# Spot welding robot with gun and pedestal

**Who and why**
- Car-body plants that run and repair their own lines need a floor-standing six-axis robot arm. It comes with pedestal, hoses and spot welding gun, ready to anchor.
- 400 a year.

**Handling**
- 210 kg at the flange, gun included, centred up to 300 mm ahead of the flange or 250 mm off its axis.
- 2,655 mm reach to the wrist centre, on every side, with no blind sector.
- First three axes at least 80°/s, next two 105°/s, last 170°/s.
- Electrodes return within 0.5 mm.

**Welding**
- 3.5 kN at the tips; 8 kA at 10% duty.
- Tips open 250 mm; throat 600 mm deep.

**Installation**
- Arm base at least 500 mm above the floor, over the line's fixtures; foot within 900 x 900 mm.
- Under 2,000 kg complete.
- Lifted off its pedestal by forklift, tines 100 x 40 mm.
- Controller and weld timer stand apart: 200 V servo supply, 600 V 1,000 Hz weld supply, cooling water at 4 bar.

**Standards**
- Tool flange ISO 9409-1-125-6-M10; 16 mm caps to ISO 5821.
- ISO 10218-1: mechanical stops on the first three axes halt the loaded arm from full speed.

**Use and upkeep**
- Three shifts, in spatter and dust, inside a fenced cell.
- Two fitters with a hoist change a motor, the wrist or the hoses within one shift. Few kinds of spares.

**Cost**
- Works cost below €45,000, without controller and timer.

**Maker**
- A machine builder with sheet-metal, welding, machining, gear-cutting, grinding and paint shops. Outside suppliers offer forging, iron and light-metal casting, plastics moulding, extrusion, heat treatment, springs and catalogue drives.

## Design

## What the load asks
The largest moment comes with the arm stretched level and 210 kg centred 300 mm past the flange. Link masses are estimates until parts are weighed.

**1. Link lengths.** J2 lies 312 mm out from J1. The lower arm is 1,075 mm, and the wrist centre lies 1,280 mm along and 225 mm above J3. With J2 at its 76° limit, reach is 312 + 1,075 × sin 76° + √(1,280² + 225²) = 2,655 mm.

**2. Carrying the arm's weight.** About J2 the load gives 210 × 9.81 × 2.87 m = 5.9 kN m, and the arm itself about as much again. A motor and reducer for nearly 12 kN m continuous would need over twice the rating of the other main drives. A counterweight on a 0.5 m lever would need about 1.4 t, which breaks the mass limit. Three nested coil springs in a swinging can pull on a crank pin 225 mm behind J2 instead. At 76° they give 30.5 kN × 0.223 m = 6.8 kN m, which leaves about 5.0 kN m for the drive. At 35°, with the forearm level, they give 3.2 kN m against about 9.0, which leaves the most: 5.8 kN m. Upright, the rod points at the axis and gives no moment.

**3. Wrist motors behind the elbow.** Three 12 kg motors at the wrist would add 36 × 9.81 × 1.28 = 450 N m to J3, which has none to spare. They sit on the elbow's rear and drive three nested shafts (44, 28 and 15 mm) through a forearm that does not roll. Each shaft ends in a sliding spline, so the wrist pulls off forwards for repair.

## Six drives from two motors
**4. Motors and reducers.** The cost aim and the spares list settle this: one 30 N m motor for J1 to J3 and one 12 N m motor for J4 to J6, all with brakes and absolute encoders. Bought cycloidal reducers have angular contact output bearings that carry the links. J1 and the wrist axes have a spur stage as well.

| Axis | Static need, kN m | Rated / peak, kN m | Speed, °/s |
|---|---|---|---|
| J1 | none | 4.8 / 12.0 | 95 |
| J2 | 5.8 | 5.1 / 12.7 | 90 |
| J3 | 5.2 | 4.5 / 11.2 | 95 |
| J4 | 1.2 | 1.40 / 3.5 | 120 |
| J5 | 1.2 | 1.38 / 3.4 | 120 |
| J6 | 0.52 | 0.78 / 1.95 | 190 |

J1 turns about 3,500 kg m². Its peak gives 12,000 / 3,500 = 3.4 rad/s², so full speed takes half a second.

**5. Iron near the floor, aluminium further out.** Turret, lower arm and elbow are ductile iron, and the base is cast iron. Forearm, wrist body and tilt housing are aluminium A356, because every kilogram at the wrist costs J2 about 23 N m. The forearm tube, 140 mm outside and 116 inside, sees 3.9 kN m / 142 cm³ = 27 MPa at rest.

## Stopping without a blind sector
**6. J1.** A fixed 36 mm block against a 40 mm pin at 296 mm radius would cost 15° of the turn. The pin instead pushes a slider 48 mm along a track, so the axis runs ±180° and stops 2° beyond. The peak torque gives 12 kN m / 0.296 m = 40.5 kN, and about 330 MPa in the pin.

**7. J2 and J3.** Urethane buffers and blocks meet cast faces. J2's 70 mm buffers take its peak torque with 12 MPa at one end and 15 at the other.

## A gun that reaches round a flange
**8. Pincer or C-frame.** A C-frame puts the 16 kg actuator in line with the electrode, where it must follow the tip into the body. A pincer keeps it above the pivot. With the gun shut, the 9 kN servo actuator works on a lever of 370 mm above the pivot and the caps on 792 mm below: 9 × 370 / 792 = 4.2 kN. The caps open 316 mm.

**9. Current.** 9 kA at 10% duty equals 2,850 A without end. A shunt of 50 x 18 mm carries 3.2 A/mm². The 90 kVA transformer rides on the gun, so thin 600 V cable crosses the arm and not the heavy secondary. Phenolic laminate, sleeved screws and a ceramic dowel insulate the gun from the flange.

## Cables that can be changed
**10. Two routes.** Motor and encoder cables rise through J1 in a pipe of 88.9 mm bore, and those for the elbow run on inside the lower arm. Weld cables and water hoses wear first. The wrist shafts fill the hollow of J4, so these lines run outside from the turret on, in split clamps. A spring retractor with 280 mm of stroke takes up slack over the elbow. J1's half turn spreads over 1.29 m of the shorter harness, or 140° a metre.

**11. Pedestal.** An 800 mm foot, a 580 mm column and a faced top raise the base by 580 mm. Stretched out, the arm tips with about 14 kN m, while its weight, with the full load, holds with 17.7 kN × 0.4 m = 7 kN m. Eight anchors are therefore essential; their pull in an emergency stop has yet to be calculated.

## Making
- **Large housings:** sand castings. At 400 a year patterns pay back, and cores form cable ways and gear rooms that weldments would need many plates for. They need at least 1° of draft and 3 to 4.5 mm of stock on machined seats.
- **Pedestal:** laser- and plasma-cut plate with a rolled column, welded; the top is faced, tapped and reamed afterwards.
- **Spur gears:** 16MnCr5, hobbed, case-hardened, plain bores ground. Mitre gears are bought as lapped sets.
- **Wrist shafts:** 42CrMo4, two from tube and one from bar, with hobbed and hardened splines.
- **Pins and balancer rod:** turned 42CrMo4. Springs are coiled and shot-peened.
- **Gun:** arms milled from 6061-T6 plate; side plates laser-cut, then bored. Holders are bent from thick CuCrZr tube, then aged hard.
- **Retractor shells:** moulded ABS. **Conduit clamps:** sawn from extrusions.
- **Bought:** motors, reducers, bearings, seals, actuator, transformer, shunt, connectors, caps.

## Assembly and service
1. Build the base on an open stand and fit the stop track. Build the J1 gearing into the turret, lower both on, and add the J1 motor.
2. Add J2's reducer and motor, then the lower arm.
3. Close the balancer in a press and pin it in with the arm upright.
4. Mount the elbow. Nest the three shafts in the forearm on the bench, then fit it and the wrist motors.
5. Shim the wrist's mitre gears on the bench; slide the wrist onto J4's reducer, then add tilt housing, J5's reducer, gear case and J6's reducer.
6. Add gun, harness, retractor and covers; fill with grease.
7. Fold the arm back, so that the weight lies between the front and rear fork pockets. Lift the robot by them onto the pedestal's two pins and fit eight M20 screws.

Motors come off from outside, once their links are propped, because each motor holds its axis's brake. Pilots, locating pins and zero marks bring wrist and axes back to place. Grease rooms have seals or liquid gasket, and nipples or plugs to fill and empty them.

## Check against the brief
- **Payload:** missed as a continuous hold. J3 needs 5.2 kN m stretched out, against 4.5 rated, and J2 up to 5.8 against 5.1. Their peaks cover movement and the brakes take over at rest (J2's must hold 5,800 / 201 = 29 N m, which its data sheet has to show), so the controller limits the duty in those poses. To lift that limit before release, the main motor must give at least 30 × 5.2 / 4.5 = 35 N m, with its peak held as now and plugs for 35 N m / 1.1 N m/A = 32 A in place of 30 A, and the reducers must be rated for at least 5.2 kN m at J3 and 5.8 at J2, plus what the heavier elbow adds there. The links must be weighed before either is ordered, as 35 N m gives J2 just 5.1 × 35 / 30 = 5.95 kN m to hold them and the heavier elbow. The wrist axes have the torque; the moment ratings of the reducers' output bearings are still to be confirmed.
- **Reach and all-round turn:** met, 2,655 mm and ±180°.
- **Speeds:** met, 90 to 95, 120 and 190°/s against 80, 105 and 170.
- **Return within 0.5 mm:** to be tested. Play in J6's gears and splines alone is about 0.3 mm at the electrodes.
- **Opening and throat:** met, 316 mm and about 680 mm against 250 and 600.
- **Tip force:** to be tested. The actuator gives 4.2 kN, but the holders then see 4.2 kN × 177 mm / 3,060 mm³ = 240 MPa, too much for soft copper. They are therefore of CuCrZr, aged hard after bending, and its strength in the bend is to be proved first, as is its fatigue strength at the clamp, where the 240 MPa act.
- **Current:** to be tested. Busbar and shunt are sized for 9 kA at 10% duty; the arms and contacts need a heat run.
- **Base height and foot:** met, 580 mm against 500, and 800 x 800 mm within 900 x 900.
- **Mass:** met as drawn, about 1,700 kg against 2,000; the stronger drives and new stops must be added to the sum.
- **Stops from full speed:** missed. They hold peak torque, but J2's and J3's pads absorb only an estimated quarter to third of full speed, and a fast overrun bends J1's pin. The controller therefore brakes each axis before it meets them. No robot leaves the works until the stops of all three axes absorb the loaded arm's full-speed energy (on J1 3,500 × 1.66² / 2 = 4.8 kJ) beyond the working range, where room has to be found, and are proved at that speed. The model has neither these stops nor the stronger main drives yet: it still shows the stops described above, the 30 N m motor with its 30 A plugs, and the present reducers.
- **Flange, caps, tines, supplies:** met for flange (six M10 on 125 mm), 16 mm caps, tines (pockets 108 x 57 mm inside) and voltages, but the forklift may lift the robot only with its arm folded back. The water flow at 4 bar through the 12 mm hoses isn't shown: work it out against the needs of transformer and caps.
- **Three shifts, spatter, dust and harness life:** to be tested, once the lives of reducers, bearings and balancer springs are calculated.
- **Repair within a shift:** to be tested.
- **Few kinds of spares:** open. Two kinds of motor serve six axes, but each axis has its own reducer; the buyer is to be asked whether that will do.
- **Cost:** not costed; parts and hours must be priced against €45,000 before release. Two motor sizes, sand castings and cut plate serve it.

Two more weak spots. J5 folds fully only with the gun turned across; upright, the gun meets the forearm at about 90°. This stays open until the controller limits J5 by J6's angle. The thick hub web of the lower arm, the balancer can and the elbow's drum may hold shrinkage voids, so the first castings are to be sectioned.

design.py (build123d, millimetres) builds the pieces and their assembly, and ends with product, the parts list, where each made piece names the folder of its shop programs. Part 1 of 6:

FILE: design.py
"""Six-axis spot welding robot, 210 kg payload and 2655 reach, on a pedestal, with dress pack and X-type servo gun."""

import math
from collections import namedtuple
from functools import cache

from build123d import *


# ---------------------------------------------------------------- axes
PEDESTAL_H = 580
J2_OUT, J2_UP = 312, 670
LOWER_ARM = 1075
ELBOW_UP = 225
FOREARM = 1280
FLANGE_OUT = 235
CENTRE, J2_AT, J3_AT, J4_AT = (0, 0), (J2_OUT, J2_UP), (0, LOWER_ARM), (0, ELBOW_UP)

# The pieces of a link have their origin on its axis.
FLOOR = Location()
BASE = Pos(0, 0, PEDESTAL_H)
SHOULDER = BASE * Pos(J2_OUT, 0, J2_UP)
ELBOW = SHOULDER * Pos(0, 0, LOWER_ARM)
TUBE = ELBOW * Pos(0, 0, ELBOW_UP)
WRIST = TUBE * Pos(FOREARM, 0, 0)
GUN = WRIST * Pos(FLANGE_OUT, 0, 0)

# ---------------------------------------------------------------- shop standards
DRAFT, STOCK, FLANGE_STOCK, SEAT_W = 1.5, 3, 4.5, 6  # of sand castings
SLIP, PRESS, RING_FIT, LEAD_IN = 0.04, 0.04, 0.01, 0.5
PILOT_PLAY, SLEEVE_PRESS, PIN_FIT = 0.03, 0.08, 0.015  # pilots of motors and reducers, H7/h6; bushes and pipe; m6
CORD, CORD_GROOVE = 2, (2.7, 1.6)  # O-rings, squeezed 20%
CORD_LEAD, CORD_SLOPE, LIP_SLOPE = 2, 30, 15  # length and angle of the cone that leads an O-ring in, and the angle that leads a seal's lip on
# The flanges of motors, forearm, gear case and covers are sealed with liquid gasket, and plugs and elbows with thread sealant
PITCH = {4: 0.7, 5: 0.8, 6: 1, 8: 1.25, 10: 1.5, 12: 1.75, 16: 2, 20: 2.5}
CLEARANCE = {4: 4.5, 5: 5.5, 6: 6.6, 8: 9, 10: 11, 12: 13.5, 16: 17.5, 20: 24}
COUNTERBORE = {5: 10.5, 6: 11.5, 8: 15, 10: 18, 12: 21, 16: 28, 20: 38}
HEAD = {4: (7, 3), 5: (8.5, 4), 6: (10, 5), 8: (13, 6), 10: (16, 8), 12: (18, 10), 16: (24, 14), 20: (30, 17)}  # ISO 4762
SEAM = 0.8  # where the parts of a bought unit meet
TOOLING_D = 6.6  # holes that hold a casting to the machine's table
Key = namedtuple("Key", "w h sunk length")  # DIN 6885 A
KEY_5, KEY_8, KEY_10 = Key(5, 5, 3, 16), Key(8, 7, 4, 32), Key(10, 8, 5, 56)
Ring = namedtuple("Ring", "code bore outer width")  # bearings and seals
B6830, B6812, B6909 = Ring("6830", 150, 190, 20), Ring("6812-2RS C3", 60, 78, 10), Ring("6909-2RS C3", 45, 68, 12)
B6006, B6904, B3203 = Ring("6006-2RS C3", 30, 55, 13), Ring("6904", 20, 37, 9), Ring("3203 double row", 17, 40, 17.5)
B6911, B6011, B6907 = Ring("6911-2RS C3", 55, 80, 13), Ring("6011-2RS", 55, 90, 18), Ring("6907", 35, 55, 10)
NEEDLE_BEARINGS = NA4904, NA4905 = Ring("NA4904", 20, 37, 17), Ring("NA4905", 25, 42, 17)
PIPE_SEAL, SHAFT_SEAL, SEAL_LIP = Ring("A", 100, 120, 12), Ring("A", 44, 62, 10), 1.3
SHAFT_BUSH = Ring("sintered", 15, 20, 15)
WAVE_SPRING, WAVE_ROOM = Ring("wave spring", 70, 77.5, 3.3), 3  # takes up the tolerances of the gearbox's row of bearings
J5_SHIM, J6_SHIM, NOSE_SHIM = Ring("shim", 45.2, 52, 0.5), Ring("shim", 17.1, 24, 0.5), Ring("shim", 32, 36.9, 0.5)  # picked in steps of 0.05 to set the mitre gears' backlash
PIN_CLIP, JOURNAL_CLIP, BORE_CLIP, CLIP_PLAY = Ring("DIN 471 16", 15.2, 20, 1), Ring("DIN 471 55", 52, 61, 2), Ring("DIN 472 40", 35, 42.5, 1.75), 0.1
NOSE_CLIP, TAIL_CLIP, HUB_CLIP = Ring("DIN 471 25", 23.9, 29, 1.2), Ring("DIN 471 20", 19, 23, 1.2), Ring("DIN 471 35", 33, 40, 1.5)
HARD_WASHER, RING_DOWEL = Ring("ISO 7089 M10, 300 HV", 10.5, 20, 2), (10, 24)  # at both ends of the forearm: a screw's 48 kN press the aluminium with 220 MPa
DIAMOND_LAND, DIAMOND_SHARE, FOREARM_DOWEL_TURN, WRIST_DOWEL_TURN = 2.5, 0.68, -105, 90  # the pilots centre these two joints, so their dowels are diamond pins
DIAMOND_L = RING_DOWEL[1] + 1  # the floors of its two holes shut it in, with 0.5 at each end
WIDE_WASHER, CONTACT_WASHER, FOOT_WASHER = Ring("ISO 7093 M6", 6.4, 18, 1.6), Ring("DIN 6796 M10", 10.5, 23, 2.5), Ring("ISO 7089 M20, 300 HV", 21, 37, 3)
BUSH = Ring("ISO 3547", 40, 44, 20)
LINK_BUSH, LINK_BUSH_FLANGE, RAM_BUSH = Ring("ISO 3547", 16, 18, 12), (24, 1), Ring("ISO 3547", 36, 40, 30)

# ---------------------------------------------------------------- motors, reducers, gears
Motor = namedtuple("Motor", "square flats flange stator plate cap pilot pcd screw shaft reach key end_screw")
MAIN_MOTOR = Motor(174, 172, 18, 215, 14, 30, 114.3, 200, 12, 35, 79, KEY_10, 8)
WRIST_MOTOR = Motor(130, 126, 13, 160, 10, 22, 110, 145, 8, 24, 50, KEY_8, 6)
MOTOR_PILOT, MOTOR_SHOULDER = 4, 7
# Cycloidal reducers: z = 0 is the back of the flange, the output looks along +z
Reducer = namedtuple("Reducer", "flange_d flange spigot_d back body_d top carrier_d out bore pcd carrier_pcd")
J1_REDUCER = Reducer(472, 65, 400, 10, 472, 65, 400, 72, 130, 436, 340)
J2_REDUCER = Reducer(370, 30, 318, 25, 318, 125, 270, 137, 56, 345, 230)
J3_REDUCER = Reducer(310, 25, 264, 40, 264, 90, 220, 100, 56, 288, 180)
J4_REDUCER = Reducer(245, 25, 160, 12, 204, 72, 184, 78, 64, 224, 160)
J5_REDUCER = Reducer(212, 15, 176, 14, 176, 36, 150, 45, 30, 195, 124)
J6_REDUCER = Reducer(220, 9, 140, 8, 187, 42, 150, 47, 24, 204, 108)
J1_SEAT, J2_SEAT, J3_SEAT, J4_SEAT, J5_SEAT, J6_SEAT = 277, -88, -105, 910, 120, 171
J1_FACE, J2_FACE, J3_FACE = J1_SEAT - J1_REDUCER.out, J2_SEAT - J2_REDUCER.out, J3_SEAT - J3_REDUCER.out
J4_FACE, J5_FACE, J6_FACE = J4_SEAT + J4_REDUCER.out - FOREARM, J5_SEAT - J5_REDUCER.out, J6_SEAT + J6_REDUCER.out
PILOT = 3  # depth of a carrier in its link
REDUCTION = {"J1": 57, "J2": 201, "J3": 185, "J4": 77, "J5": 77, "J6": 49}
J1_MODULE, J1_PINION, J1_WHEEL, J1_TEETH, J1_PINION_W, CENTRE_GEAR_BORE = 2.5, 26, 86, (292, 316), 26, 120
MODULE, WRIST_PINION, WRIST_WHEEL, SIDE_GEAR, GEAR_W = 2, 32, 62, 29, 16
BACKLASH, BEVEL_BACKLASH = 0.04, 0.03  # off each tooth; with the splines, the J6 train leaves 0.3 of play at the electrodes
Bevel = namedtuple("Bevel", "module teeth face front back")  # mitre gears, from the apex
J5_BEVEL, J6_BEVEL = Bevel(3, 28, 14, 35, 50), Bevel(2.5, 19, 11, 18, 30)
J1_MOTOR_AT, J1_MOTOR_Z = (0, J1_MODULE * (J1_PINION + J1_WHEEL) / 2), 482
J2_MOTOR_Y, J3_MOTOR_Y = 15, -35
WRIST_CENTRES = MODULE * (WRIST_PINION + WRIST_WHEEL) / 2
MOTOR_ANGLE = {"J4": 135, "J5": 45, "J6": -45}  # about the forearm's axis
WHEEL_X = {"J6": 142, "J5": 161, "J4": 180}
MOTOR_X, GEAR_FLOOR, PINION_FLOOR, GEAR_ROOM_D, PINION_ROOM_D = 105, 139, 207, 140, 72
CORNER_ROOM_D, CORNER_ROOM_AT, CORNER_ROOM_X = 66, -135, (126, 204)  # the gearbox's fourth corner has no pinion, and is cored out to freeze with the rest
IDLER_X, LAY_X = MODULE * SIDE_GEAR, 2 * MODULE * SIDE_GEAR
Spline = namedtuple("Spline", "module teeth")  # involute, 20 degrees, centred on the flanks
SIDE_SPLINE, STUB_SPLINE, SPLINE_L, SPLINE_PLAY, END_FLOAT = Spline(0.75, 20), Spline(0.75, 24), 42, 0.02, 2
HOB_RELIEF = 15  # the groove that the hob runs out in
# Ground from tube and bar. The rear end is pressed into its wheel, up to a shoulder, with a key as low as the wall allows; the front end floats in a spline
Shaft = namedtuple("Shaft", "d bore start end key key_at spline relief_r")
J4_SHAFT = Shaft(44, 31.75, 206, 945, KEY_8, 226, Spline(1, 39), 0.4)  # its spline passes under the seal's lip
J5_SHAFT = Shaft(28, 19.05, 178, 1030, KEY_5, 193, Spline(1, 26), 0.4)
J6_SHAFT = Shaft(15, 0, 140, 1176, KEY_5, 156, Spline(0.6, 23), 4)
J6_JOURNAL_D, J6_JOURNAL = J6_SHAFT.d - 0.05, J5_SHAFT.end - SHAFT_BUSH.width - 10  # the sintered bush closes as it is pressed in, so the shaft is thinner from here to its front
WHEEL_PRESS, RECESS_FIT = 0.02, 0.005  # the shaft swells the wheel's bearing seat by 0.01, into k5; both rings together take 0.012 of the C3 clearance

# ---------------------------------------------------------------- pedestal
FOOT_W, FOOT_T, ANCHOR_D, ANCHOR_AT = 800, 15.88, 22, (360, 250)  # anchor holes
TOP_W, TOP_PLATE, TOP_T, TOP_CORNER, TOP_HOLE = 760, 25.4, 23, 22, 200  # faced after welding
FOOT_DOWEL, FOOT_DOWELS = (16, 36), [(285, 185), (-285, -185)]  # the second is a diamond pin, so that any base fits any pedestal
FOOT_PIN_TURN = math.degrees(math.atan2(FOOT_DOWELS[0][1], FOOT_DOWELS[0][0]))
COLUMN_D, COLUMN_T = 580, 12.7
GUSSET_T, GUSSET_FOOT, GUSSET_H, GUSSET_TOE = 15.88, 205, 400, 10

# ---------------------------------------------------------------- base
BASE_SIDE, BASE_BACK, BASE_H, BASE_WALL, BASE_TOP, DECK_Z = 295, -460, 160, 16, 210, 170
BASE_HALF = [(335, 160, 20), (240, 165, 20), (170, 235, 20), (170, BASE_SIDE, 20), (-170, BASE_SIDE, 20), (-170, 235, 20),
             (-240, 165, 20), (-322, 165, 10), (-322, BASE_SIDE, 20), (BASE_BACK, BASE_SIDE, 20)]
BASE_ROOM_HALF = [(319, 145, 12), (233, 149, 30), (154, 228, 30), (154, 279, 12), (-154, 279, 12), (-154, 228, 30),
                  (-233, 149, 30), (-338, 149, 24), (-338, 279, 12), (-444, 279, 12)]
FEET_W, FEET_H, FOOT_SEAT, FEET_CORNER, BASE_BOLT_AT = 610, 40, 36, 30, (265, 220)
PANEL_W, PANEL_H, PANEL_T, PANEL_Z, PANEL_RIM = 500, 146, 4.76, 80, 18
FEET_RELIEF, BASE_PAD_X, BASE_PAD_Y, BASE_PAD_TOP, BASE_PAD_HOLES = (165, 292, 8, 15), (106, 146), 299, 148, [(126, 62), (126, 130)]
BASE_EAR, BASE_EAR_TOP = (BASE_BACK + 12, -334, 170, 283), 178
Housing = namedtuple("Housing", "length flange cutout holes insert")  # heavy-duty connectors, with frames for four and for six modules
SOCKET_W, SIZE_16B, SIZE_24B = 43, Housing(93.5, 113, (35, 82), (32, 103), (34, 77.5)), Housing(120, 140, (35, 108), (32, 130), (34, 104))
PIPE_D, PIPE_BORE, PIPE_Z, PIPE_NOSE_D = 100, 88.9, (180, 374), 95
# J1's stop: a pin under the turret pushes a slider to the end of its track, 2 degrees past 180 either way.
# It holds the peak torque with 335 MPa; a faster overrun bends it, and it is replaced
J1_STOP_R, STOP_PIN_D, STOP_PIN_END, STOP_PIN_HEAD, STOP_LUG_W, STOP_LUG_Z = 296, 40, 216, (48, 8), 80, (280, 330)
STOP_PIN_AT = (-J1_STOP_R, 0)
TRACK_W, TRACK_L, TRACK_T, TRACK_Z, TRACK_PAD, TRACK_STEP_X, TRACK_SUNK = 58, 280, 32, 180, (240, 326, -143, 143), 260, 13
STOP_FOOT, STOP_FOOT_H, STOP_NOSE, STOP_NOSE_H, STOP_CORNER, STOP_TRAVEL, STOP_PLAY = (37.6, 80), 19.7, (25.6, 36), 60, 8, 48, 0.2
# Two pockets a side, of the narrowest stock tube that takes a 100 x 40 tine, lift the robot with its arm folded back
POCKET_W, POCKET_H, POCKET_WALL, POCKET_R, POCKET_L, POCKET_Z, POCKET_X = 127, 76.2, 9.525, 15, 124, 112, (-60, -385)
POCKET_HOLES = [(-25, -14), (-25, 14), (25, -14), (25, 14)]
FLUSH_D, FLUSH_L, FLUSH_HEAD, FLUSH_KEY, FLUSH_WAY_D = 10, 25, 22.4, 6, 23  # ISO 10642: the heads leave the whole tube to the tine

# ---------------------------------------------------------------- turret
DISC_D, DISC_TOP, TABLE_Z = 524, 306, (341, 368)
TABLE = [(318, 0), (316, 25), (186, 160), (160, 208), (-245, 200), (-270, 0), (-255, -170), (-200, -235), (160, -235), (305, -170)]
WALL = [(-225, 355), (317, 355), (461, 602), (360, 842), (133, 850, 60), (-39, 798, 60), (-300, 796, 40), (-360, 745, 40), (-362, 640, 60), (-250, 494, 80)]
WALL_T, DRUM_D, DRUM_FACE, NECK_D, NECK_FACE, MOTOR_BAY_D, MOTOR_BAY_FLOOR = 30, 470, -132, 362, 20, 330, -35
LEG = [(90, 355), (317, 355), (461, 602), (312, 760), (90, 700)]
# Two webs with flared feet carry the drum's near side, and gussets take their load from the table down to the reducer's ring
BREAST = [(232, 355), (316, 355), (440, 566), (376, 566), (262, 372, 10), (232, 372)]
WEB = [(150, 355), (240, 355), (240, 372), (212, 372, 16), (232, 520), (190, 520), (172, 372, 16), (150, 372)]
WEB_SIDE = [(0, 355), (-170, 355), (-170, 369), (-128, 372, 38), (-128, 600), (0, 600)]
LANDING, LANDING_Y = [(56, 850), (56, 770, 20), (150, 690), (300, 850)], (-54, 19)
LANDING_POCKETS = [[(76, 828, 6), (76, 780, 6), (112, 750, 6), (130, 828, 6)], [(146, 828, 6), (138, 786, 6), (190, 828, 6)]]
WALL_BEAD, WALL_BEAD_Y = [(-300, 774, 6), (-10, 776, 6), (-10, 797, 6), (-300, 795, 6)], -42
TURRET_STOP = [(350, 400), (490, 408, 6), (528, 438, 6), (468, 503), (436, 511, 14), (444, 556), (400, 530)]
TURRET_STOP_Y, STOP_POCKET_Y, STOP_POCKET = -116, -72, [(378, 424, 10), (488, 430, 10), (456, 480, 10), (412, 484, 10)]
WALL_PADS = [(-90, 755), (-285, 755)]
ARCH = [(-72, 360), (72, 360), (72, 520, 50), (-72, 520, 50)]  # way of the cables
OUTRIGGER, OUTRIGGER_ROOT, OUTRIGGER_RIBS = (-195, 45, 354, 410), -226, (-148, -8)
TABLE_PAD, TURRET_REST = (60, 150, -178, -122), 265
STOP_SEATS, STOP_SEAT_Y, STOP_SEAT_Z, STOP_THREAD = (-160, 130), 228, 355, 24  # for the dogs with which the user narrows J1's range: they strike the base's stop slider
TABLE_RIBS, TABLE_RIB_T, TABLE_BOSS = (-42, -30, -21, -10, 2, 16, 30, 58, 126, 150, 210), 22, (-22, 10, 190, 222)
PINION_BEARING_Z, PINION_COLLAR_D = 332, 58.5  # the collar stays under the teeth's root, for the hob
STAND_D, STAND_BORE, J1_ROOM_D, J1_ROOM_TOP, SEAL_Z, J1_CASE_SUNK = 124, 88, 350, 322, 348, 25

# ---------------------------------------------------------------- balancer
BALANCER_Y, TRUNNION_X, CRANK = -200, -300, 225
TRUNNION_AT = (TRUNNION_X, J2_UP)
CAN = BASE * Pos(TRUNNION_X, BALANCER_Y, J2_UP)
CAN_D, CAN_BORE, CAN_BACK, CAN_COLLAR, COLLAR_D, CAN_MOUTH, CAN_FRONT, CAN_BOSS = 286, 260, -195, 235, 304, 298, 320, 156
CHEEK_T, CHEEK_GAP = 50.8, 1
WALL_IN, BRACKET_IN = BALANCER_Y + CAN_BOSS + CHEEK_GAP, BALANCER_Y - CAN_BOSS - CHEEK_GAP
WALL_OUT, BRACKET_OUT = WALL_IN + CHEEK_T, BRACKET_IN - CHEEK_T
BRACKET = [(-378, 668, 50), (-212, 440, 60), (-195, 355, 12), (40, 355, 12), (55, 432, 20), (117, 446, 12), (150, 526, 12), (-322, 745, 50)]
BRACKET_Z, BRACKET_DOWEL = 382, (16, 60)
BRACKET_DOWELS = [(-132.5, BRACKET_Z), (-17.5, BRACKET_Z)]  # with the screws they take the springs' moment
PIN_CAP_D, PIN_CAP_T, PIN_PCD, TRUNNION_L, CRANK_PIN_L = 88, 8, 66, 71, 138
EYE_X, EYE_D, EYE_W, EYE_NECK = J2_OUT - CRANK - TRUNNION_X, 76, 48, 66
PISTON_X, PISTON_D, PISTON_T, GUIDE_D, GUIDE_END, ROD_THREAD, ROD_PITCH = (-184, -154), 252, 16, 70, 230, 30, 2
Spring = namedtuple("Spring", "wire outer coils free")
# Together 13.5 kN with the arm upright: 3.2 kN m at 35 degrees, and 6.8 kN m (30.5 kN) at 76, with 800 MPa in the wire.
OUTER_SPRING, MIDDLE_SPRING, INNER_SPRING = (Spring(*sizes, 615) for sizes in ((23, 252, 6.5), (19, 200, 8.25), (15, 156, 11)))
SPRING_SPIGOT = INNER_SPRING.outer - 2 * INNER_SPRING.wire - 2

# ---------------------------------------------------------------- lower arm
ARM_PARTING, ARM_WALL, ARM_EDGE = -230, 11, 8
ARM_ROWS = [  # z, back, front, outer side, inner side
    (40, -120, 190, -304, -146), (242, -70, 152, -304, -146), (275, -68, 148, -304, -58), (464, -68, 150, -302, -80),
    (620, -84, 150, -300, -143), (770, -102, 150, -298, -146), (828, -111, 148, -297, -195), (LOWER_ARM, -143, 143, -287, -195)]
ARM_ROOM_Z = (130, 985)
HUB_D, HUB_Y, HUB_DISH, HUB_WEB = 394, (-308, -140), 290, 35
HEAD_D, HEAD_Y, HEAD_DISH, HEAD_WEB = 298, (-290, -155), 232, 45
CRANK_AT, LUG_Y, LUG_GAP = (-CRANK, 0), (-282, -142), 52
CLEVIS_FLOOR_D = 380  # sunk into the hub: the rod eye's neck stays clear of it while J2's buffer is squeezed
LUG = [(-130, -120), (-277, -42, 46), (-277, 42, 46), (-130, 120)]
ARM_STOP = [(110, 215), (179, 166, 2), (245, 205.5, 2), (185, 265, 5), (110, 285)]
ARM_STOP_Y = -40
BACK_STOP = [(84, 333), (120, 265), (144, 278, 6), (144, 365, 6), (110, 365, 6)]  # meets the landing on the turret's wall
BUFFER_D, BUFFER_H, BUFFER_STUD = 70, 50, (10, 16)  # they meet 3 degrees past each end of J2's range, and take its peak torque with 12 and 15 MPa
# Angles about J3 of the pads' faces on the lower arm, and of the elbow's dogs. They meet 3 degrees past the upper end of the range and 1 past the lower,
# over the pad's whole face, which takes the peak torque with 18 MPa
J3_PADS, J3_DOGS = (-129, -66.5), [(13, 25), (46, 58)]
STOP_PAD_H, THIN_PAD_H = 50, 25  # the thin pad halts the folded forearm short of J2's buffer
J3_STOP_R, J3_DOG_R, J3_LUG_Y, J3_DOG_Y, STOP_PAD, STOP_PLATE_T, STOP_PAD_HOLES = 205, (160, 239), -139, -191, (66, 50), 6, [(-18, 0), (18, 0)]
ARM_BOSSES = [(100, 560), (-45, 580)]
ARM_WINDOWS, ARM_WINDOW = [(72, 335), (12, 605)], (150, 60)
ARM_PAD_Y = -309

# ---------------------------------------------------------------- elbow and forearm
ELBOW_SIDE, ELBOW_FRONT, ELBOW_FOOT, ELBOW_TOP, ELBOW_WALL, GEARBOX_FOOT, GEARBOX_HALF = 133, 236, -145, 360, 18, 92, 113
ELBOW_DRUM_D, ELBOW_DRUM_FACE, ELBOW_PAD_Y, ELBOW_WINDOW, ELBOW_WINDOW_D = 340, -150, -137, (-76, 50), 60
COVER_T, COVER_BACK, COVER_FRONT, COVER_SIDE, COVER_FOOT, COVER_RELIEF = 1.52, -138, 123, -134.5, 176, 2
COVER_CORNER = [(COVER_FRONT - 20, COVER_FOOT), (COVER_FRONT, COVER_FOOT), (COVER_FRONT, COVER_FOOT + 32)]  # cut off for J3's dog
PLATE_CORNER, PINION_BULGE_D = 14, 122
TUBE_D, TUBE_BORE, SPIGOT_X, FOREARM_FLANGES, FOREARM_SEAT = 140, 116, 215, (250, 240), (254, 200)
FOREARM_SKIN = [(198, 254), (148, 298), (146, 332), (TUBE_D, 338), (TUBE_D, 806), (147, 812), (147, 848), (165, 872), (206, 888)]
FOREARM_BOSSES, BOSS_SIZE, BOSS_TOP, BOSS_HOLES = (407, 579, 751), (84, 24), 80, 60
SEAL_WEB, SEAL_WEB_BORE, J4_PORT_X = (828, 842), 54, 892  # the web closes the J4 reducer's grease room

# ---------------------------------------------------------------- wrist
WRIST_FLANGE_D, WRIST_SEAT, WRIST_PAD = 210, (-260, 138), (-288, -268, 90, 110)
WRIST_SKIN = [(136, -262), (132, -210), (118, -200), (118, -128), (125, -118), (125, -100), (118, -88), (117, -20)]
BARREL_SKIN = [(70, -61), (108, -55), (124, -46), (126, 20), (150, 44), (164, 64)]
WRIST_BORE, SLEEVE_D, SLEEVE_BORE, SLEEVE_COLLAR, SLEEVE_GAP, SLEEVE_FRONT, SLEEVE_SEAT = 96, 90, 60, (104, 5), 0.3, -62, 92
J5_DRUM_D, J5_DRUM_Y, J5_COVER_TOP, J5_COVER_PCD = 240, (82, 135), 158, 227
HAND_D, HAND_BACK, BEVEL_ROOM_D, J6_CASE_END, J5_CORED = 226, 154, 55, 130, 168
# As cast, the tilt housing's wedge, its nose and its flange's edge pass the wrist body with about 3 of room over J5's whole range
WEDGE_NOSE, WEDGE_SLOPE, HAND_CHAMFER, NOSE_RELIEF_D, NOSE_RELIEF_Y = (85, 14), 49, 6, 173, 52
WEDGE_END = (HAND_BACK + 2, WEDGE_NOSE[1] + (HAND_BACK + 2 - WEDGE_NOSE[0]) * math.tan(math.radians(WEDGE_SLOPE)))
WEDGE = [(84.6, 0), *[(x, -z) for x, z in (WEDGE_NOSE, WEDGE_END)], WEDGE_END, WEDGE_NOSE]
CASE_IN, CASE_FLOOR, CASE_OUT, CASE_COVER_T, SIDE_BEARING, SIDE_TEETH = -65, -88, -119, 7.94, -84.5, -92.5
# J5's support bearing takes 14 kN at the wrist's peak moment, two thirds of its static rating; the friction of the gear case's four screws holds 18 kN
SUPPORT_BEARING, JOURNAL_SHOULDER_D, SHAFT_WAY_D, CASE_DOWEL, CASE_DOWELS = -83, 63, 33, (10, 36), [(127, -43), (127, 43)]
HAND_NECK, CASE_PAD, CASE_PAD_Y, CASE_COVER_R = [(30, 100), (HAND_BACK + 4, 72)], [(102, 62, 11), (HAND_BACK + 2, 62)], -39, 4
# Each of J6's first three mitre gears runs in a needle bearing close behind its teeth and a ball bearing further off, which takes the thrust; places from the apex
NEEDLE_AT, NEEDLE_BOSS_D, NEEDLE_BOSS_END, NOSE_BEARING, TAIL_BEARING, TAIL_END = 34, 50, 32, 36, 116, 130
# The last runs in a ball bearing that floats in a web of the tilt housing, and the reducer takes its thrust; two holes let the grease through the web
BEVEL_WEB, WEB_CORED, WEB_HOLE_D, WEB_HOLES = (LAY_X + J6_BEVEL.back, J6_SEAT - J6_REDUCER.back - 1), B6907.outer - 2 * STOCK, 12, [(0, -42), (0, 42)]
CASE = [(-66, -64, 56), (HAND_BACK, -64, 12), (HAND_BACK, 64, 30), (-66, 64, 56)]
CASE_ROOM = [(-50, -52, 47), (149, -35, 32), (149, 35, 32), (-50, 52, 47)]
TOOL_D, TOOL_PCD, TOOL_RECESS, TOOL_DOWEL, DOWEL_DEEP, DOWEL_WAY_D = 160, 125, 80, 10, 12, 10.2  # ISO 9409-1-125-6-M10

# ---------------------------------------------------------------- gun
INSULATOR_T, ADAPTER_D, MOUNT_X, MOUNT_T, MOUNT_H = 6, 150, 25, 25.4, 148  # insulator and adapter
SLEEVE_HOLE, FLANGE_DOWEL_L = 13.5, 45  # sleeved screws and a ceramic dowel keep the gun insulated from the arm
RING_BORE, RING_FLATS, INSULATING_RING_T, PRESSURE_RING_T = 90, 125, 3.18, 12.7  # the steel ring spreads the screws' 6 x 48 kN over the laminate
RING_X = MOUNT_X + MOUNT_T + INSULATING_RING_T
FRAME_IN, FRAME_T = 64, 15.88
FRAME_OUT = FRAME_IN + FRAME_T
FRAME_DOWEL, FRAME_DOWELS = (10, 30), [(MOUNT_X + MOUNT_T / 2, z) for z in (-63, 63)]  # they take the gun's moment
SIDE_RIB_AT, SIDE_RIB = (565, 147), (12.7, 25.4, 70)
FRAME = [(MOUNT_X, -72), (93, -72, 20), (240, 77, 70), (484, 74, 25), (482, -135, 6), (598, -135, 6), (597, 102, 10), (668, 108, 4), (668, 120, 4),
         (622, 137, 10), (627, 300, 6), (486, 300, 6), (490, 202, 10), (193, 194, 20), (MOUNT_X, 66)]
PIVOT_AT, OPEN, CLOSE = (532, -72), 14, 23
PIVOT = GUN * Pos(PIVOT_AT[0], 0, PIVOT_AT[1])
JAW = PIVOT * Rot(0, -OPEN, 0)
JAW_T, RIB_T, JAW_HUB_R, LAP_GAP, PIVOT_D, PIVOT_BUSH_D = 49, 25.4, 56, 2, 40, 50
JAW_PLATE = 50.8  # faced on both sides
FIXED_U, MOVING_U, JAW_END, CAP_L, CAP_W = -293, 274, -615, 72, 66
FIXED_JAW = [(-294, 315, 4), (-207, 315, 4), (-216, JAW_HUB_R, 15), (0, JAW_HUB_R), (0, -JAW_HUB_R), (-100, -42, 60), (-140, -42, 15), (-167, -58, 10), (-224, -62, 15),
             (-247, -548, 4), (-260, -560, 12), (-260, JAW_END, 4), (-326, JAW_END, 4), (-326, -560, 12), (-337, -548, 4), (-366, -69, 80), (-361, 37, 20),
             (-317, 107, 30), (-319, 256, 30)]
FIXED_RIB = [(-314, 130, 10), (-331, -520, 10), (-400, -520), (-400, 130)]
FIXED_STEP = [(-160, -90), (0, -90), (0, 90), (-160, 90)]
MOVING_JAW = [(222, 422, 4), (322, 418, 4), (382, 90, 60), (381, -35, 80), (331, -548, 4), (307, -562, 12), (307, JAW_END, 4), (241, JAW_END, 4), (236, -60, 15), (0, -JAW_HUB_R),
              (0, JAW_HUB_R), (232, 60, 25), (228, 345, 15), (166, 360, 20), (166, 408, 20), (212, 409, 12)]
MOVING_RIB = [(312, 460), (318, -520, 10), (420, -520), (420, 460)]
EAR = [(150, 300), (230, 300, 10), (230, 460), (150, 460)]
EAR_AT, ROD_Z, ROD_PIN_X, LINK_W, LINK_H, LINK_SLOT = (190, 384), 295, 432, 44, 36, 40  # shut, the link lies within 5 degrees of the ram
HOLDER_D, HOLDER_WALL, HOLDER_R, HOLDER_REACH = 31.75, 9.525, 50, 104
FIXED_V, MOVING_V, MOVING_TIP = -812, -792, 40  # the tip's size is to the centre of its dome
TIP_D, TIP_L, TIP_BORE, TIP_DEPTH = 16, 20, 12, 9  # ISO 5821 cap, taper 1:10
FIXED_CAP = PIVOT * Rot(0, CLOSE - OPEN, 0) * Pos(MOVING_TIP - TIP_D, 0, MOVING_V)  # in line with the moving cap when the gun is shut
YOKE_X, YOKE_D, YOKE_FOOT, YOKE_W, YOKE_NECK = (236, 325), 104, 186, 84, (245, 265)
YOKE_DOWEL, YOKE_DOWELS = (12, 80), [(254, 215), (307, 215)]  # through both cheeks and the arm: they take the ram's 9 kN and its 950 N m
ACTUATOR_X, ACTUATOR_Z, ACTUATOR_W, ACTUATOR_PILOT, RAM_D = (-52, 222), (228, 372), 112, (50, 12), RAM_BUSH.bore
GRIP_X, GRIP_Z = (-88, 18), 38
HOSE_GRIP = Pos(90, 0, ACTUATOR_Z[1]) * Rot(0, 0, 35)
TRANSFORMER_X, TRANSFORMER_Z, TRANSFORMER_W, HOOD_X, HOOD_TOP, HOOD_W = (440, 630), (70, 350), 96, (458, 620), 496, 76
ACTUATOR_SOCKETS, ACTUATOR_MOUTH = [(-69, 385), (-69, 417)], 38
PRIMARY_AT, SENSOR_AT, WATER_INLETS, TRANSFORMER_MOUTH = (500, 305), (470, 250), [(470, 200), (470, 170)], 190
WATER_OUTLETS = {"fixed": [(490, 105), (490, 125)], "moving": [(560, 105), (560, 125)]}
# The secondary carries 9 kA at 10% duty, or 2850 A without end: 3.6 A a mm2 at the neck of the busbar's two leaves, and 3.2 in the shunt.
# Its contact faces are tinned, and masked from the paint.
BUSBAR_Y, BUSBAR_T, CONDUCTOR_AT, CONDUCTOR_SIZE = 92, 9.53, (276, 28), (50.8, 25.4)
BUSBAR_OUT = BUSBAR_Y + 2 * BUSBAR_T
SHUNT_Y, SHUNT_T, SHUNT_HEAD, SHUNT_FOOT, SHUNT_HOLES = (92, 142), 18, (634, 100), (105, 245), (105, 129)
POST_AT, POST_SIZE = (125, 25), (63.5, 25.4)  # takes the shunt's current to the moving arm
POST_FACE = POST_AT[1] - POST_SIZE[1] / 2
BUSBAR = [(245, 5, 6), (305, 5, 6), (322, 250, 30), (322, 345, 12), (350, 345, 12), (350, 275, 6), (432, 275, 6), (432, 330, 6), (392, 335, 8), (390, 412, 6), (306, 412, 10),
          (272, 385, 10), (268, 250, 30)]

# ---------------------------------------------------------------- dress pack
RETRACTOR_X, RETRACTOR_Z = -21, 537
RETRACTOR = ELBOW * Pos(RETRACTOR_X, 0, RETRACTOR_Z)
SHELL_R, SHELL_WALL, SHELL_FLAT, SHELL_LIP, SEAM_LEAN, LOOP_R, LOOP_X, OUTLET_X, INLET_X, MOUTH_D = 66, 3.5, 62, 9, 0.8, 104, -235, 442, 20, 80
RAIL_TOP, RAIL_W, RAIL_X, EYE_PADS, EYE_PAD_TOP, EYE_WASHER = 75, 56, (70, 400), (105, 360), 84, Ring("ISO7089 M12", 13, 24, 2.5)
HOSE_D, END_RING_D, END_RING_T, SPRING_STOP, SLEEVE_L = 66, 128, 14, 15, 110
SHELL_TAB, SHELL_TAB_AT, RIM_T, CLIP_REACH = (44, 4.5), 198, 3, 7
SHELL_FILLET = 1.8  # inside corners have half the wall, outside ones a wall more
SLIDER_X, SLIDER_D, SLIDER_L, RETRACT_SPRING = -20, 124.6, 60, Spring(5.5, 90, 11.5, 460)
SLIDER_SPIGOT, SLIDER_RIB = (RETRACT_SPRING.outer - 2 * RETRACT_SPRING.wire - 1, SLIDER_L + 12), (50, 36, 39)
SLIDER_HALVES = [Pos(SLIDER_X, 0, 0) * Rot(turn, 0, 0) for turn in (0, 180)]
HOSE_STROKE = OUTLET_X - SLEEVE_L - SLIDER_X - SLIDER_L - 12
SADDLE_X, SADDLE_Y, SADDLE_W, SADDLE_T, SADDLE_LIP = (124, 256), -37.5, 135, 4.76, 45
BASE_CLAMP, SMALL_CLAMP, LARGE_CLAMP, CLAMP_L, CLAMP_WALL, CLAMP_EAR, CLAMP_GRIP, CLAMP_PLATE_T = 37, 53, 66, 52, 8, 18, 1.2, 6.35
GRIP_TOP = GRIP_Z + SMALL_CLAMP / 2 + CLAMP_WALL
ELBOW_TAB_X, ELBOW_TAB_END, ELBOW_TAB_Z = 242, -292, (240, 330)
ELBOW_BEND = ELBOW_TAB_X - 2 * CLAMP_PLATE_T


# ================================================================ sketches and features
def spot(axis, at, point):
    """The point (u, v) of a plane across an axis."""
    u, v = point
    return {"X": (at, u, v), "Y": (u, at, v), "Z": (u, v, at)}[axis]


def across(axis, at):
    return {"X": Plane.YZ.offset(at), "Y": Plane.XZ.offset(-at), "Z": Plane.XY.offset(at)}[axis]


def stand(way, at, point=CENTRE, turn=0):
    """The place of a piece whose own z points along way, such as "-Y"."""
    axis, sign = way[1], 1 if way[0] == "+" else -1
    return Plane(spot(axis, at, point), spot(axis, 0, polar(1, turn)), spot(axis, sign, CENTRE)).location


def polar(r, angle, centre=CENTRE):
    return centre[0] + r * math.cos(math.radians(angle)), centre[1] + r * math.sin(math.radians(angle))


def circle_of(count, pcd, centre=CENTRE, first=0):
    return [polar(pcd / 2, first + 360 * k / count, centre) for k in range(count)]


def grid(us, vs):
    return [(u, v) for u in us for v in vs]


def corner_pairs(a, b):
    return grid((-a, a), (-b, b)) + grid((-b, b), (-a, a))


def both_sides(half):
    return half + [(u, -v, *r) for u, v, *r in reversed(half)]


def outline(corners):
    """A polygon of corners (u, v) or (u, v, radius)."""
    points = [c[:2] for c in corners]
    if sum(a[0] * b[1] - b[0] * a[1] for a, b in zip(points, points[1:] + points[:1])) < 0:
        points.reverse()
    with BuildSketch() as sketch:
        Polygon(*points, align=None)
        for u, v, radius in (c for c in corners if len(c) == 3 and c[2]):
            fillet(sketch.vertices().sort_by_distance((u, v, 0))[0], radius)
    return sketch.sketch


def oblong(u0, u1, v0, v1, radius=0):
    return outline([(u0, v0, radius), (u1, v0, radius), (u1, v1, radius), (u0, v1, radius)])


def centred(width, height, radius, centre=CENTRE):
    u, v = centre
    return oblong(u - width / 2, u + width / 2, v - height / 2, v + height / 2, radius)


def square(width, corner, centre=CENTRE):
    """A square with its corners cut off."""
    with BuildSketch() as sketch:
        with Locations(centre):
            Rectangle(width, width)
        chamfer(sketch.vertices(), corner)
    return sketch.sketch


def flats(width, sides):
    with BuildSketch() as sketch:
        RegularPolygon(width / 2, sides, major_radius=False, rotation=180 / sides)
    return sketch.sketch


def sector(radii, angles, centre=CENTRE):
    (inner, outer), (first, last) = radii, angles
    return outline([polar(r, angle, centre) for r, angle in ((inner, first), (outer, first), (outer, last), (inner, last))])


def discs(d, *centres):
    with BuildSketch() as sketch:
        with Locations(*(centres or [CENTRE])):
            Circle(d / 2)
    return sketch.sketch


def slots(length, width, *centres, turn=0):
    with BuildSketch() as sketch:
        with Locations(*(centres or [CENTRE])):
            SlotOverall(length, width, rotation=turn)
    return sketch.sketch


def pad(sketch, axis, start, end, draft=0, mode=Mode.ADD):
    """Extrudes a sketch along an axis; with draft it narrows toward the end."""
    way = Vector(spot(axis, 1 if end > start else -1, CENTRE))
    faces = [face if face.normal_at().dot(way) > 0 else -face for face in (across(axis, start) * sketch).faces()]
    extrude(faces, abs(end - start), dir=way, taper=draft, mode=mode)


def cut(sketch, axis, start, end, draft=0):
    pad(sketch, axis, start, end, draft, Mode.SUBTRACT)


def parted(sketch, axis, start, end, parting=0, draft=DRAFT):
    """Extrudes a sketch both ways from a casting's parting plane."""
    pad(sketch, axis, parting, start, draft)
    pad(sketch, axis, parting, end, draft)


def turned(axis, profile, centre=CENTRE, mode=Mode.ADD):
    """Revolves a profile of (diameter, place along the axis), closed to the axis at both ends."""
    points = [(profile[0][1], 0), *[(at, d / 2) for d, at in profile], (profile[-1][1], 0)]
    origin, way = spot(axis, 0, centre), Vector(spot(axis, 1, CENTRE))
    plane = Plane(origin, way, way.cross(Vector(spot(axis, 0, (-1, 0)))))
    revolve((plane * outline(points)).faces(), Axis(origin, way), mode=mode)


def cast_flange(axis, d, start, end):
    """A disc whose faces lean by one degree from the parting z = 0."""
    lean = d * math.tan(math.radians(1))
    with BuildPart(mode=Mode.PRIVATE) as disc:
        pad(discs(d), axis, start - 1, end + 1)
        pad(outline([(start, 0), (start + lean, -d), (end - lean, -d), (end, 0), (end - lean, d), (start + lean, d)]), "XY"[axis == "X"], -d, d, mode=Mode.INTERSECT)
    add(disc.part)


def steps(start, *lands, lead=LEAD_IN):
    """The profile of a stepped shaft, from lands (diameter, end), with a chamfer at both ends."""
    profile, at = [], start
    for d, end in lands:
        profile += [(d, at), (d, end)]
        at = end
    run = math.copysign(lead, at - start)
    (first, _), (last, _) = profile[0], profile[-1]
    return [(first - 2 * lead, start), (first, start + run), *profile[1:-1], (last, at - run), (last - 2 * lead, at)] if lead else profile


def drilled(d, start, end):
    """The profile of a hole that ends in the drill's point."""
    return [(d, start), (d, end), (0.1 * d, end + math.copysign(0.27 * d, end - start))]


def bore(axis, mouth, *lands, centre=CENTRE, lead=LEAD_IN):
    """A stepped bore, from lands (diameter, end), with a lead-in at its mouth."""
    (d, end), profile = lands[0], steps(mouth, *lands, lead=0)
    mouth_edge = [(d + 2 * lead, mouth), (d, mouth + math.copysign(lead, end - mouth))] if lead else profile[:1]
    turned(axis, mouth_edge + profile[1:], centre, Mode.SUBTRACT)


def cord_bore(axis, mouth, d, end, centre=CENTRE):
    """A pilot's bore, with a cone that leads its O-ring in."""
    cone_end = mouth + math.copysign(CORD_LEAD, end - mouth)
    turned(axis, [(d + 2 * CORD_LEAD * math.tan(math.radians(CORD_SLOPE)), mouth), (d, cone_end), (d, end)], centre, Mode.SUBTRACT)


def lip_ramp(small_d, d):
    """The length of the cone that lifts a seal's lip onto its land."""
    return (d - small_d) / 2 / math.tan(math.radians(LIP_SLOPE))


def clip_lands(clip, face, d, end):
    """The lands of a shaft from a bearing's face on: the circlip's groove, and what follows it."""
    return (clip.bore, face + math.copysign(clip.width + CLIP_PLAY, end - face)), (d, end)


def dowel_holes(dowel, points, axis, face, way, play=0):
    d, length = dowel
    cut(discs(d + play, *points), axis, face, face + way * (length / 2 + 1))


def keyway_top(d, key):
    return d / 2 + key.h - key.sunk + 0.3


def keyway(d, key, start, end):
    """The keyway of a hub about z, toward +x."""
    cut(oblong(0, keyway_top(d, key), -key.w / 2, key.w / 2), "Z", start, end)


def keyseat(d, key, at):
    """The key's seat in a shaft about z, toward +x."""
    cut(slots(key.length, key.w, (0, at), turn=90), "X", d / 2 - key.sunk, d)


def key_place(d, key, at):
    return stand("+X", d / 2 - key.sunk, (0, at), 90)


def tooth_angle(module, teeth, r, backlash=BACKLASH):
    """Half the angle that a 20 degree involute tooth takes at radius r."""
    pitch_r, pressure = module * teeth / 2, math.radians(20)
    roll = math.acos(min(1, pitch_r * math.cos(pressure) / r))
    return math.degrees((math.pi * module / 2 - backlash) / (2 * pitch_r) + math.tan(pressure) - pressure - math.tan(roll) + roll)


@cache
def gear_outline(module, teeth, backlash=BACKLASH, dedendum=1.25, addendum=1):
    pitch_r, step = module * teeth / 2, 360 / teeth
    root, tip = pitch_r - dedendum * module, pitch_r + addendum * module
    foot = max(root, pitch_r * math.cos(math.radians(20)))
    radii = [root] * (foot > root) + [foot + (tip - foot) * share for share in (0, 0.45, 1)]
    rise, fall = ([polar(r, side * tooth_angle(module, teeth, r, backlash)) for r in radii] for side in (-1, 1))
    with BuildLine() as tooth:
        for flank in (rise, fall):
            ThreePointArc(*flank[-3:])
            if foot > root:
                Line(*flank[:2])
        RadiusArc(rise[-1], fall[-1], -tip)
        Line(fall[0], polar(root, step - tooth_angle(module, teeth, root, backlash)))
    return Face(Wire([Rot(0, 0, k * step) * edge for k in range(teeth) for edge in tooth.edges()]))


def spline_bore(spline):
    return spline.module * (spline.teeth - 2)


def tip_d(spline):
    return spline.module * (spline.teeth + 2)


def relief_d(spline):
    return spline.module * (spline.teeth - 2.75)


def spline_hole(spline, stock=0):
    return gear_outline(*spline, 0, 1 + stock / spline.module, 1.2)


def spline_hub(spline, mouth, end):
    """A splined bore about z, with a lead-in at its mouth."""
    cut(spline_hole(spline), "Z", mouth, end)
    bore("Z", mouth, (spline_bore(spline) - 0.2, end), lead=1)


def spline_end(spline, start, end, play=SPLINE_PLAY):
    """The gaps of a spline on a shaft about z."""
    cut(discs(spline.module * (spline.teeth + 4)) - gear_outline(*spline, play, addendum=1.2), "Z", start, end)


def meshing(toward, teeth, mate_teeth, mate_turn=0):
    """How far a gear is turned to mesh with its mate, from which it lies in the direction toward."""
    return toward + 180 + 180 / teeth - (mate_turn - toward) * mate_teeth / teeth


# ================================================================ places of units and clamps
WRIST_MOTOR_AT = {axis: polar(WRIST_CENTRES, angle, J4_AT) for axis, angle in MOTOR_ANGLE.items()}
PINION_TURN = {axis: meshing(angle, WRIST_PINION, WRIST_WHEEL) for axis, angle in MOTOR_ANGLE.items()}
STATOR = {  # a motor's sockets are on its own +x side
    "J1": BASE * stand("-Z", J1_MOTOR_Z, J1_MOTOR_AT, 0), "J2": BASE * stand("-Y", J2_MOTOR_Y, J2_AT, -90), "J3": ELBOW * stand("-Y", J3_MOTOR_Y, CENTRE, 180),
    **{axis: ELBOW * stand("+X", MOTOR_X, WRIST_MOTOR_AT[axis], turn) for axis, turn in (("J4", -90), ("J5", 0), ("J6", 0))}}
ROTOR = {
    "J1": BASE * stand("-Z", J1_MOTOR_Z, J1_MOTOR_AT, meshing(90, J1_PINION, J1_WHEEL)), "J2": BASE * stand("-Y", J2_MOTOR_Y, J2_AT), "J3": ELBOW * stand("-Y", J3_MOTOR_Y),
    **{axis: ELBOW * stand("+X", MOTOR_X, WRIST_MOTOR_AT[axis], turn) for axis, turn in PINION_TURN.items()}}
REDUCER = {"J1": BASE * stand("-Z", J1_SEAT), "J2": SHOULDER * stand("-Y", J2_SEAT), "J3": ELBOW * stand("-Y", J3_SEAT),
           "J4": TUBE * stand("+X", J4_SEAT), "J5": WRIST * stand("-Y", J5_SEAT), "J6": WRIST * stand("+X", J6_SEAT)}
SHAFTS = TUBE * stand("+X", 0)

FOREARM_DOWEL_AT, ELBOW_DOWEL_AT = (polar(J4_REDUCER.pcd / 2, FOREARM_DOWEL_TURN, centre) for centre in (CENTRE, J4_AT))
WRIST_DOWEL_AT = polar(J4_REDUCER.carrier_pcd / 2, WRIST_DOWEL_TURN)
J5_GEAR_TURN = 180 / J5_BEVEL.teeth
CROSS_TURN = 180
IDLER_TURN = meshing(0, SIDE_GEAR, SIDE_GEAR, CROSS_TURN)
LAY_TURN = meshing(0, SIDE_GEAR, SIDE_GEAR, IDLER_TURN)
PANEL = Pos(BASE_BACK, 0, -STOCK) * Rot(0, DRAFT, 0) * Pos(0, 0, PANEL_Z + STOCK)  # the base's faces lean by their draft
NEAR_SIDE = Pos(0, -BASE_SIDE, -STOCK) * Rot(-DRAFT, 0, 0) * Pos(0, 0, POCKET_Z)
FAR_SIDE = Pos(0, BASE_SIDE, -STOCK) * Rot(180 + DRAFT, 0, 0) * Pos(0, 0, -POCKET_Z)
EARTH_WALL = Pos(BASE_ROOM_HALF[-2][0], 0, -STOCK) * Rot(0, -DRAFT, 0)  # looks at the panel's window
SOCKET_Y, BATTERY_Y, WATER_AT = {"power": -190, "signal": -125, "weld": 30, "gun": 90}, 175, grid((-45,), (-25, 25))
SOCKET_SIZE = dict.fromkeys(SOCKET_Y, SIZE_16B) | {"power": SIZE_24B}
SOCKET_POINTS = {size: grid(*((-span / 2, span / 2) for span in size.holes)) for size in (SIZE_16B, SIZE_24B)}

NIPPLE_D, NIPPLE_DEEP = 8, 10  # DIN 71412 A M8x1
Nipple = namedtuple("Nipple", "body link place way")  # way: length of the grease way
NIPPLES = {"J1": Nipple("turret", BASE, stand("+Z", TABLE_Z[1], (-98, -48)), TABLE_Z[1] - J1_ROOM_TOP),
           "J2": Nipple("turret", BASE, stand("+Y", MOTOR_BAY_FLOOR, (J2_OUT, J2_UP + 128)), 28),
           "J3": Nipple("forearm", ELBOW, stand("+Y", J3_MOTOR_Y - 2, (-50, -108)), 26),
           "gearbox": Nipple("forearm", ELBOW, stand("+Y", GEARBOX_HALF, (170, 285)), 14),
           "J4": Nipple("forearm", TUBE, Rot(15, 0, 0) * stand("+Y", FOREARM_FLANGES[1] / 2, (J4_PORT_X, 0)), 48),
           "wrist": Nipple("hand", WRIST, stand("+Y", J5_COVER_TOP), 6)}
ELBOW_TOOLING = {"X": grid((0, 85), (-105, -20, 65)), "Y": circle_of(4, 236)[1:], "-Y": circle_of(4, 150)}
# Screw plugs DIN 906 M8x1: the outlets for old grease, and the tooling holes that reach the J3 reducer's room
J3_PLUGS = {f"J3 plug {k}": Nipple("forearm", ELBOW, stand("+Y", y, at), y - J3_SEAT - J3_REDUCER.back - 2)
            for k, (y, at) in enumerate(grid((J3_MOTOR_Y - 2,), ELBOW_TOOLING["Y"]) + grid((J3_MOTOR_Y,), ELBOW_TOOLING["-Y"]))}
PLUGS = {"J1 outlet": Nipple("turret", BASE, stand("+Z", TABLE_Z[1], (-130, 60)), TABLE_Z[1] - J1_ROOM_TOP),
         "J2 outlet": Nipple("turret", BASE, stand("+Y", MOTOR_BAY_FLOOR, (J2_OUT, J2_UP - 128)), 28),
         "gearbox outlet": Nipple("forearm", ELBOW, stand("-Y", -GEARBOX_HALF, (148, 285)), 14),
         "J4 outlet": Nipple("forearm", TUBE, Rot(15, 0, 0) * stand("-Z", -FOREARM_FLANGES[1] / 2, (J4_PORT_X, 0)), 48),
         "wrist outlet": Nipple("wrist", WRIST, stand("-Z", -WRIST_SKIN[2][0] / 2, (-150, 0)), 15),
         "gear case inlet": Nipple("hand", WRIST, stand("-Y", CASE_OUT - CASE_COVER_T, (IDLER_X / 2, 26)), CASE_COVER_T), **J3_PLUGS,
         "J6 outlet": Nipple("hand", WRIST, Pos(WEDGE_NOSE[0], 0, -WEDGE_NOSE[1]) * Rot(0, WEDGE_SLOPE, 0) * stand("-Z", 0, (55, 25)), 24)}


def on_draft(point, angle, start, y):
    """A place on the side of a pad that is drawn along +y from start; angle is the way that side looks."""
    lean = math.tan(math.radians(DRAFT))
    return Plane(spot("Y", y, polar((start - y) * lean, angle, point)), spot("Y", 0, polar(1, angle + 90)), spot("Y", lean, polar(1, angle))).location


def on_side(corners, start, y):
    """The middle of such a side, between two corners that run anticlockwise."""
    (u0, v0, *_), (u1, v1, *_) = corners
    return on_draft(((u0 + u1) / 2, (v0 + v1) / 2), math.degrees(math.atan2(u0 - u1, v1 - v0)), start, y)


STOP_ROOT = -170
BUFFERS = [on_side(ARM_STOP[1:3], STOP_ROOT, -77), on_side(BACK_STOP[:2], STOP_ROOT / 2, sum(LANDING_Y) / 2)]
J3_PAD_WAYS = list(zip(J3_PADS, (J3_PADS[0] - 90, J3_PADS[1] + 90), (STOP_PAD_H, THIN_PAD_H)))


def under_pad(r, angle, way, height):
    """A point of the lug that carries J3's pads."""
    return polar(-height, way, polar(r, angle, J3_AT))


STOP_PADS = [on_draft(under_pad(J3_STOP_R, angle, way, height), way, ARM_PARTING, J3_DOG_Y + STOP_PAD[1] / 2) for angle, way, height in J3_PAD_WAYS]
J3_LUG_IN, J3_LUG_OUT = (J3_STOP_R + side * (STOP_PAD[0] / 2 + 1) for side in (-1, 1))
J3_LUG = [under_pad(J3_LUG_IN, *J3_PAD_WAYS[0]), under_pad(J3_LUG_OUT, *J3_PAD_WAYS[0]), (0, LOWER_ARM - J3_LUG_OUT),
          under_pad(J3_LUG_OUT, *J3_PAD_WAYS[1]), under_pad(J3_LUG_IN, *J3_PAD_WAYS[1]), (0, LOWER_ARM - J3_LUG_IN)]

MARK_D, MARK_DEEP = 3, 2  # a pair of these dots is in line at the zero of each axis
ZERO_MARKS = {
    "base": [stand("+X", 241, (0, 202))], "J1 case": [REDUCER["J1"].inverse() * BASE * stand("+X", J1_REDUCER.flange_d / 2, (0, 220))],
    "turret": [stand("+X", J2_OUT + 234, (-124, J2_UP))], "lower arm": [stand("+X", 195, (-148, 0)), stand("-X", -147, (-162, LOWER_ARM))], "elbow": [stand("-X", -165, (-143, 0))],
    "J4 case": [REDUCER["J4"].inverse() * TUBE * stand("+Z", J4_REDUCER.body_d / 2, (975, 0))],
    "wrist": [stand("+Z", WRIST_FLANGE_D / 2, (-286, 0)), stand("+Z", 83, (0, 70))], "hand": [stand("+Z", 105, (0, 90))],
    "J6 case": [REDUCER["J6"].inverse() * WRIST * stand("+Z", J6_REDUCER.body_d / 2, (207, 0))], "flange": [stand("+Z", TOOL_D / 2, (224, 0))]}

Clamp = namedtuple("Clamp", "body link bore place under")  # the conduit runs along the place's z, the screws come from its +y


def clamp(body, link, bore_d, way, face, point, turn, under=0):
    """A clamp that stands along way on a face; turn is the direction of its conduit there."""
    return Clamp(body, link, bore_d, stand(way, face, point, turn) * Plane((0, 0, bore_d / 2 + CLAMP_WALL), (0, 1, 0), (1, 0, 0)).location, under)


ARM_PLATE_Y, ELBOW_PLATE_Y = ARM_PAD_Y - CLAMP_PLATE_T, ELBOW_PAD_Y - CLAMP_PLATE_T
CLAMPS = {
    "base harness": clamp("base", BASE, BASE_CLAMP, "-Z", BASE_H - BASE_WALL, (-262, -60), 0),
    "base dress": clamp("base", BASE, BASE_CLAMP, "-Z", BASE_H - BASE_WALL, (-262, 40), 0),
    "table": clamp("turret", BASE, SMALL_CLAMP, "+Z", TABLE_Z[1], (105, -150), -90),
    "arm foot": clamp("lower arm", SHOULDER, SMALL_CLAMP, "-Y", ARM_PLATE_Y, (72, 185), 90),
    "arm head": clamp("lower arm", SHOULDER, SMALL_CLAMP, "-Y", ARM_PLATE_Y, (0, 755), 105),
    "elbow side": clamp("forearm", ELBOW, SMALL_CLAMP, "+X", ELBOW_TAB_X, (ELBOW_TAB_END + 28, sum(ELBOW_TAB_Z) / 2), 0),
    "wall front": clamp("turret", BASE, LARGE_CLAMP, "+Y", WALL_OUT, WALL_PADS[0], 72),
    "wall rear": clamp("turret", BASE, LARGE_CLAMP, "+Y", WALL_OUT, WALL_PADS[1], -72),
    "bracket": clamp("turret", BASE, LARGE_CLAMP, "-Y", BRACKET_OUT, (50, 497), -15),
    "dress foot": clamp("lower arm", SHOULDER, LARGE_CLAMP, "-Y", ARM_PLATE_Y, (-2, 268), 90),
    "dress head": clamp("lower arm", SHOULDER, LARGE_CLAMP, "-Y", ARM_PLATE_Y, (-108, 720), 112),
    "elbow top": clamp("forearm", ELBOW, LARGE_CLAMP, "+Z", ELBOW_TOP + SADDLE_T, (185, -55), 90, SADDLE_T),
}
Tie = namedtuple("Tie", "body link place")  # mounts of cable ties; the leads run along the place's x
TIE_H, TIE_SCREW = 9, (-12, 0)
TIES = {
    "turret": Tie("turret", BASE, stand("+Y", NECK_FACE - 3, (150, 468))), "elbow": Tie("forearm", ELBOW, stand("+Y", J3_MOTOR_Y - 2, (-62, 112))),
    "fixed beam": Tie("gun", PIVOT, stand("+Y", JAW_T / 2, (-160, 5))), "fixed arm": Tie("gun", PIVOT, stand("+Y", JAW_T / 2, (-285, -480), 90)),
    "moving beam": Tie("jaw", JAW, stand("+Y", JAW_T / 2, (200, -40))), "moving arm": Tie("jaw", JAW, stand("+Y", JAW_T / 2, (277, -480), 90)),
}
FOOT_PLATE = [(-60, 240, 8), (20, 158, 8), (122, 158, 8), (122, 240, 8), (56, 246, 8), (52, 296, 8), (-60, 296, 8)]
HEAD_PLATE = [(-144, 675, 8), (-40, 695, 8), (85, 715, 8), (85, 795, 8), (20, 795, 8), (-165, 727, 8)]
ELBOW_PLATE = [(160, 215, 8), (195, 125, 8), (ELBOW_BEND, 125, 8), (ELBOW_BEND, ELBOW_TAB_Z[1]), (185, ELBOW_TAB_Z[1], 8)]

# ================================================================ screws, ISO 4762
# The fork pockets' are countersunk, class 10.9; the others are class 12.9. All are fitted with medium thread locker
# seat: where the head bears; face: where the tapped piece begins; place: a frame within the link
Screws = namedtuple("Screws", "body link d length axis seat face points place", defaults=[Location()])


def motor_screws(body, link, motor, length, axis, face, side, centre):
    return Screws(body, link, motor.screw, length, axis, face + side * motor.flange, face, circle_of(4, motor.pcd, centre, 45))


def clamp_holes(bore_d):
    return grid((-(bore_d + CLAMP_EAR) / 2, (bore_d + CLAMP_EAR) / 2), (0,))


def clamp_screws(held):
    half = held.bore / 2 + CLAMP_WALL
    return Screws(held.body, held.link, 6, 5 * math.ceil((2 * half + held.under + 6) / 5), "Y", half, -half - held.under, clamp_holes(held.bore), held.place)


def cap_holes(u):
    return grid((u - 24, u + 24), (JAW_END + 13, JAW_END + 45))


END_WASHER_T = 3
PINION_END = {axis: x + GEAR_W - MOTOR_X for axis, x in WHEEL_X.items()} | {"J1": J1_MOTOR_Z - J1_TEETH[0]}
SIDE_END = SIDE_TEETH - GEAR_W
SIDE_GEARS_AT = grid((0, IDLER_X, LAY_X), (0,))
SCREWS = {
    "base": Screws("base", BASE, 20, 60, "Z", FOOT_SEAT + FOOT_WASHER.width, 0, corner_pairs(*BASE_BOLT_AT)),
    "panel": Screws("base", BASE, 5, 12, "X", -PANEL_T, 0, grid((-241, -80, 80, 241), (-64, 64)), PANEL),
    "sockets": Screws("base", BASE, 4, 8, "X", -PANEL_T - 4, -PANEL_T, [(y + u, v) for name, y in SOCKET_Y.items() for u, v in SOCKET_POINTS[SOCKET_SIZE[name]]], PANEL),
    "battery": Screws("base", BASE, 4, 8, "X", -PANEL_T - 4, -PANEL_T, grid((BATTERY_Y - 44, BATTERY_Y + 44), (-44, 44)), PANEL),
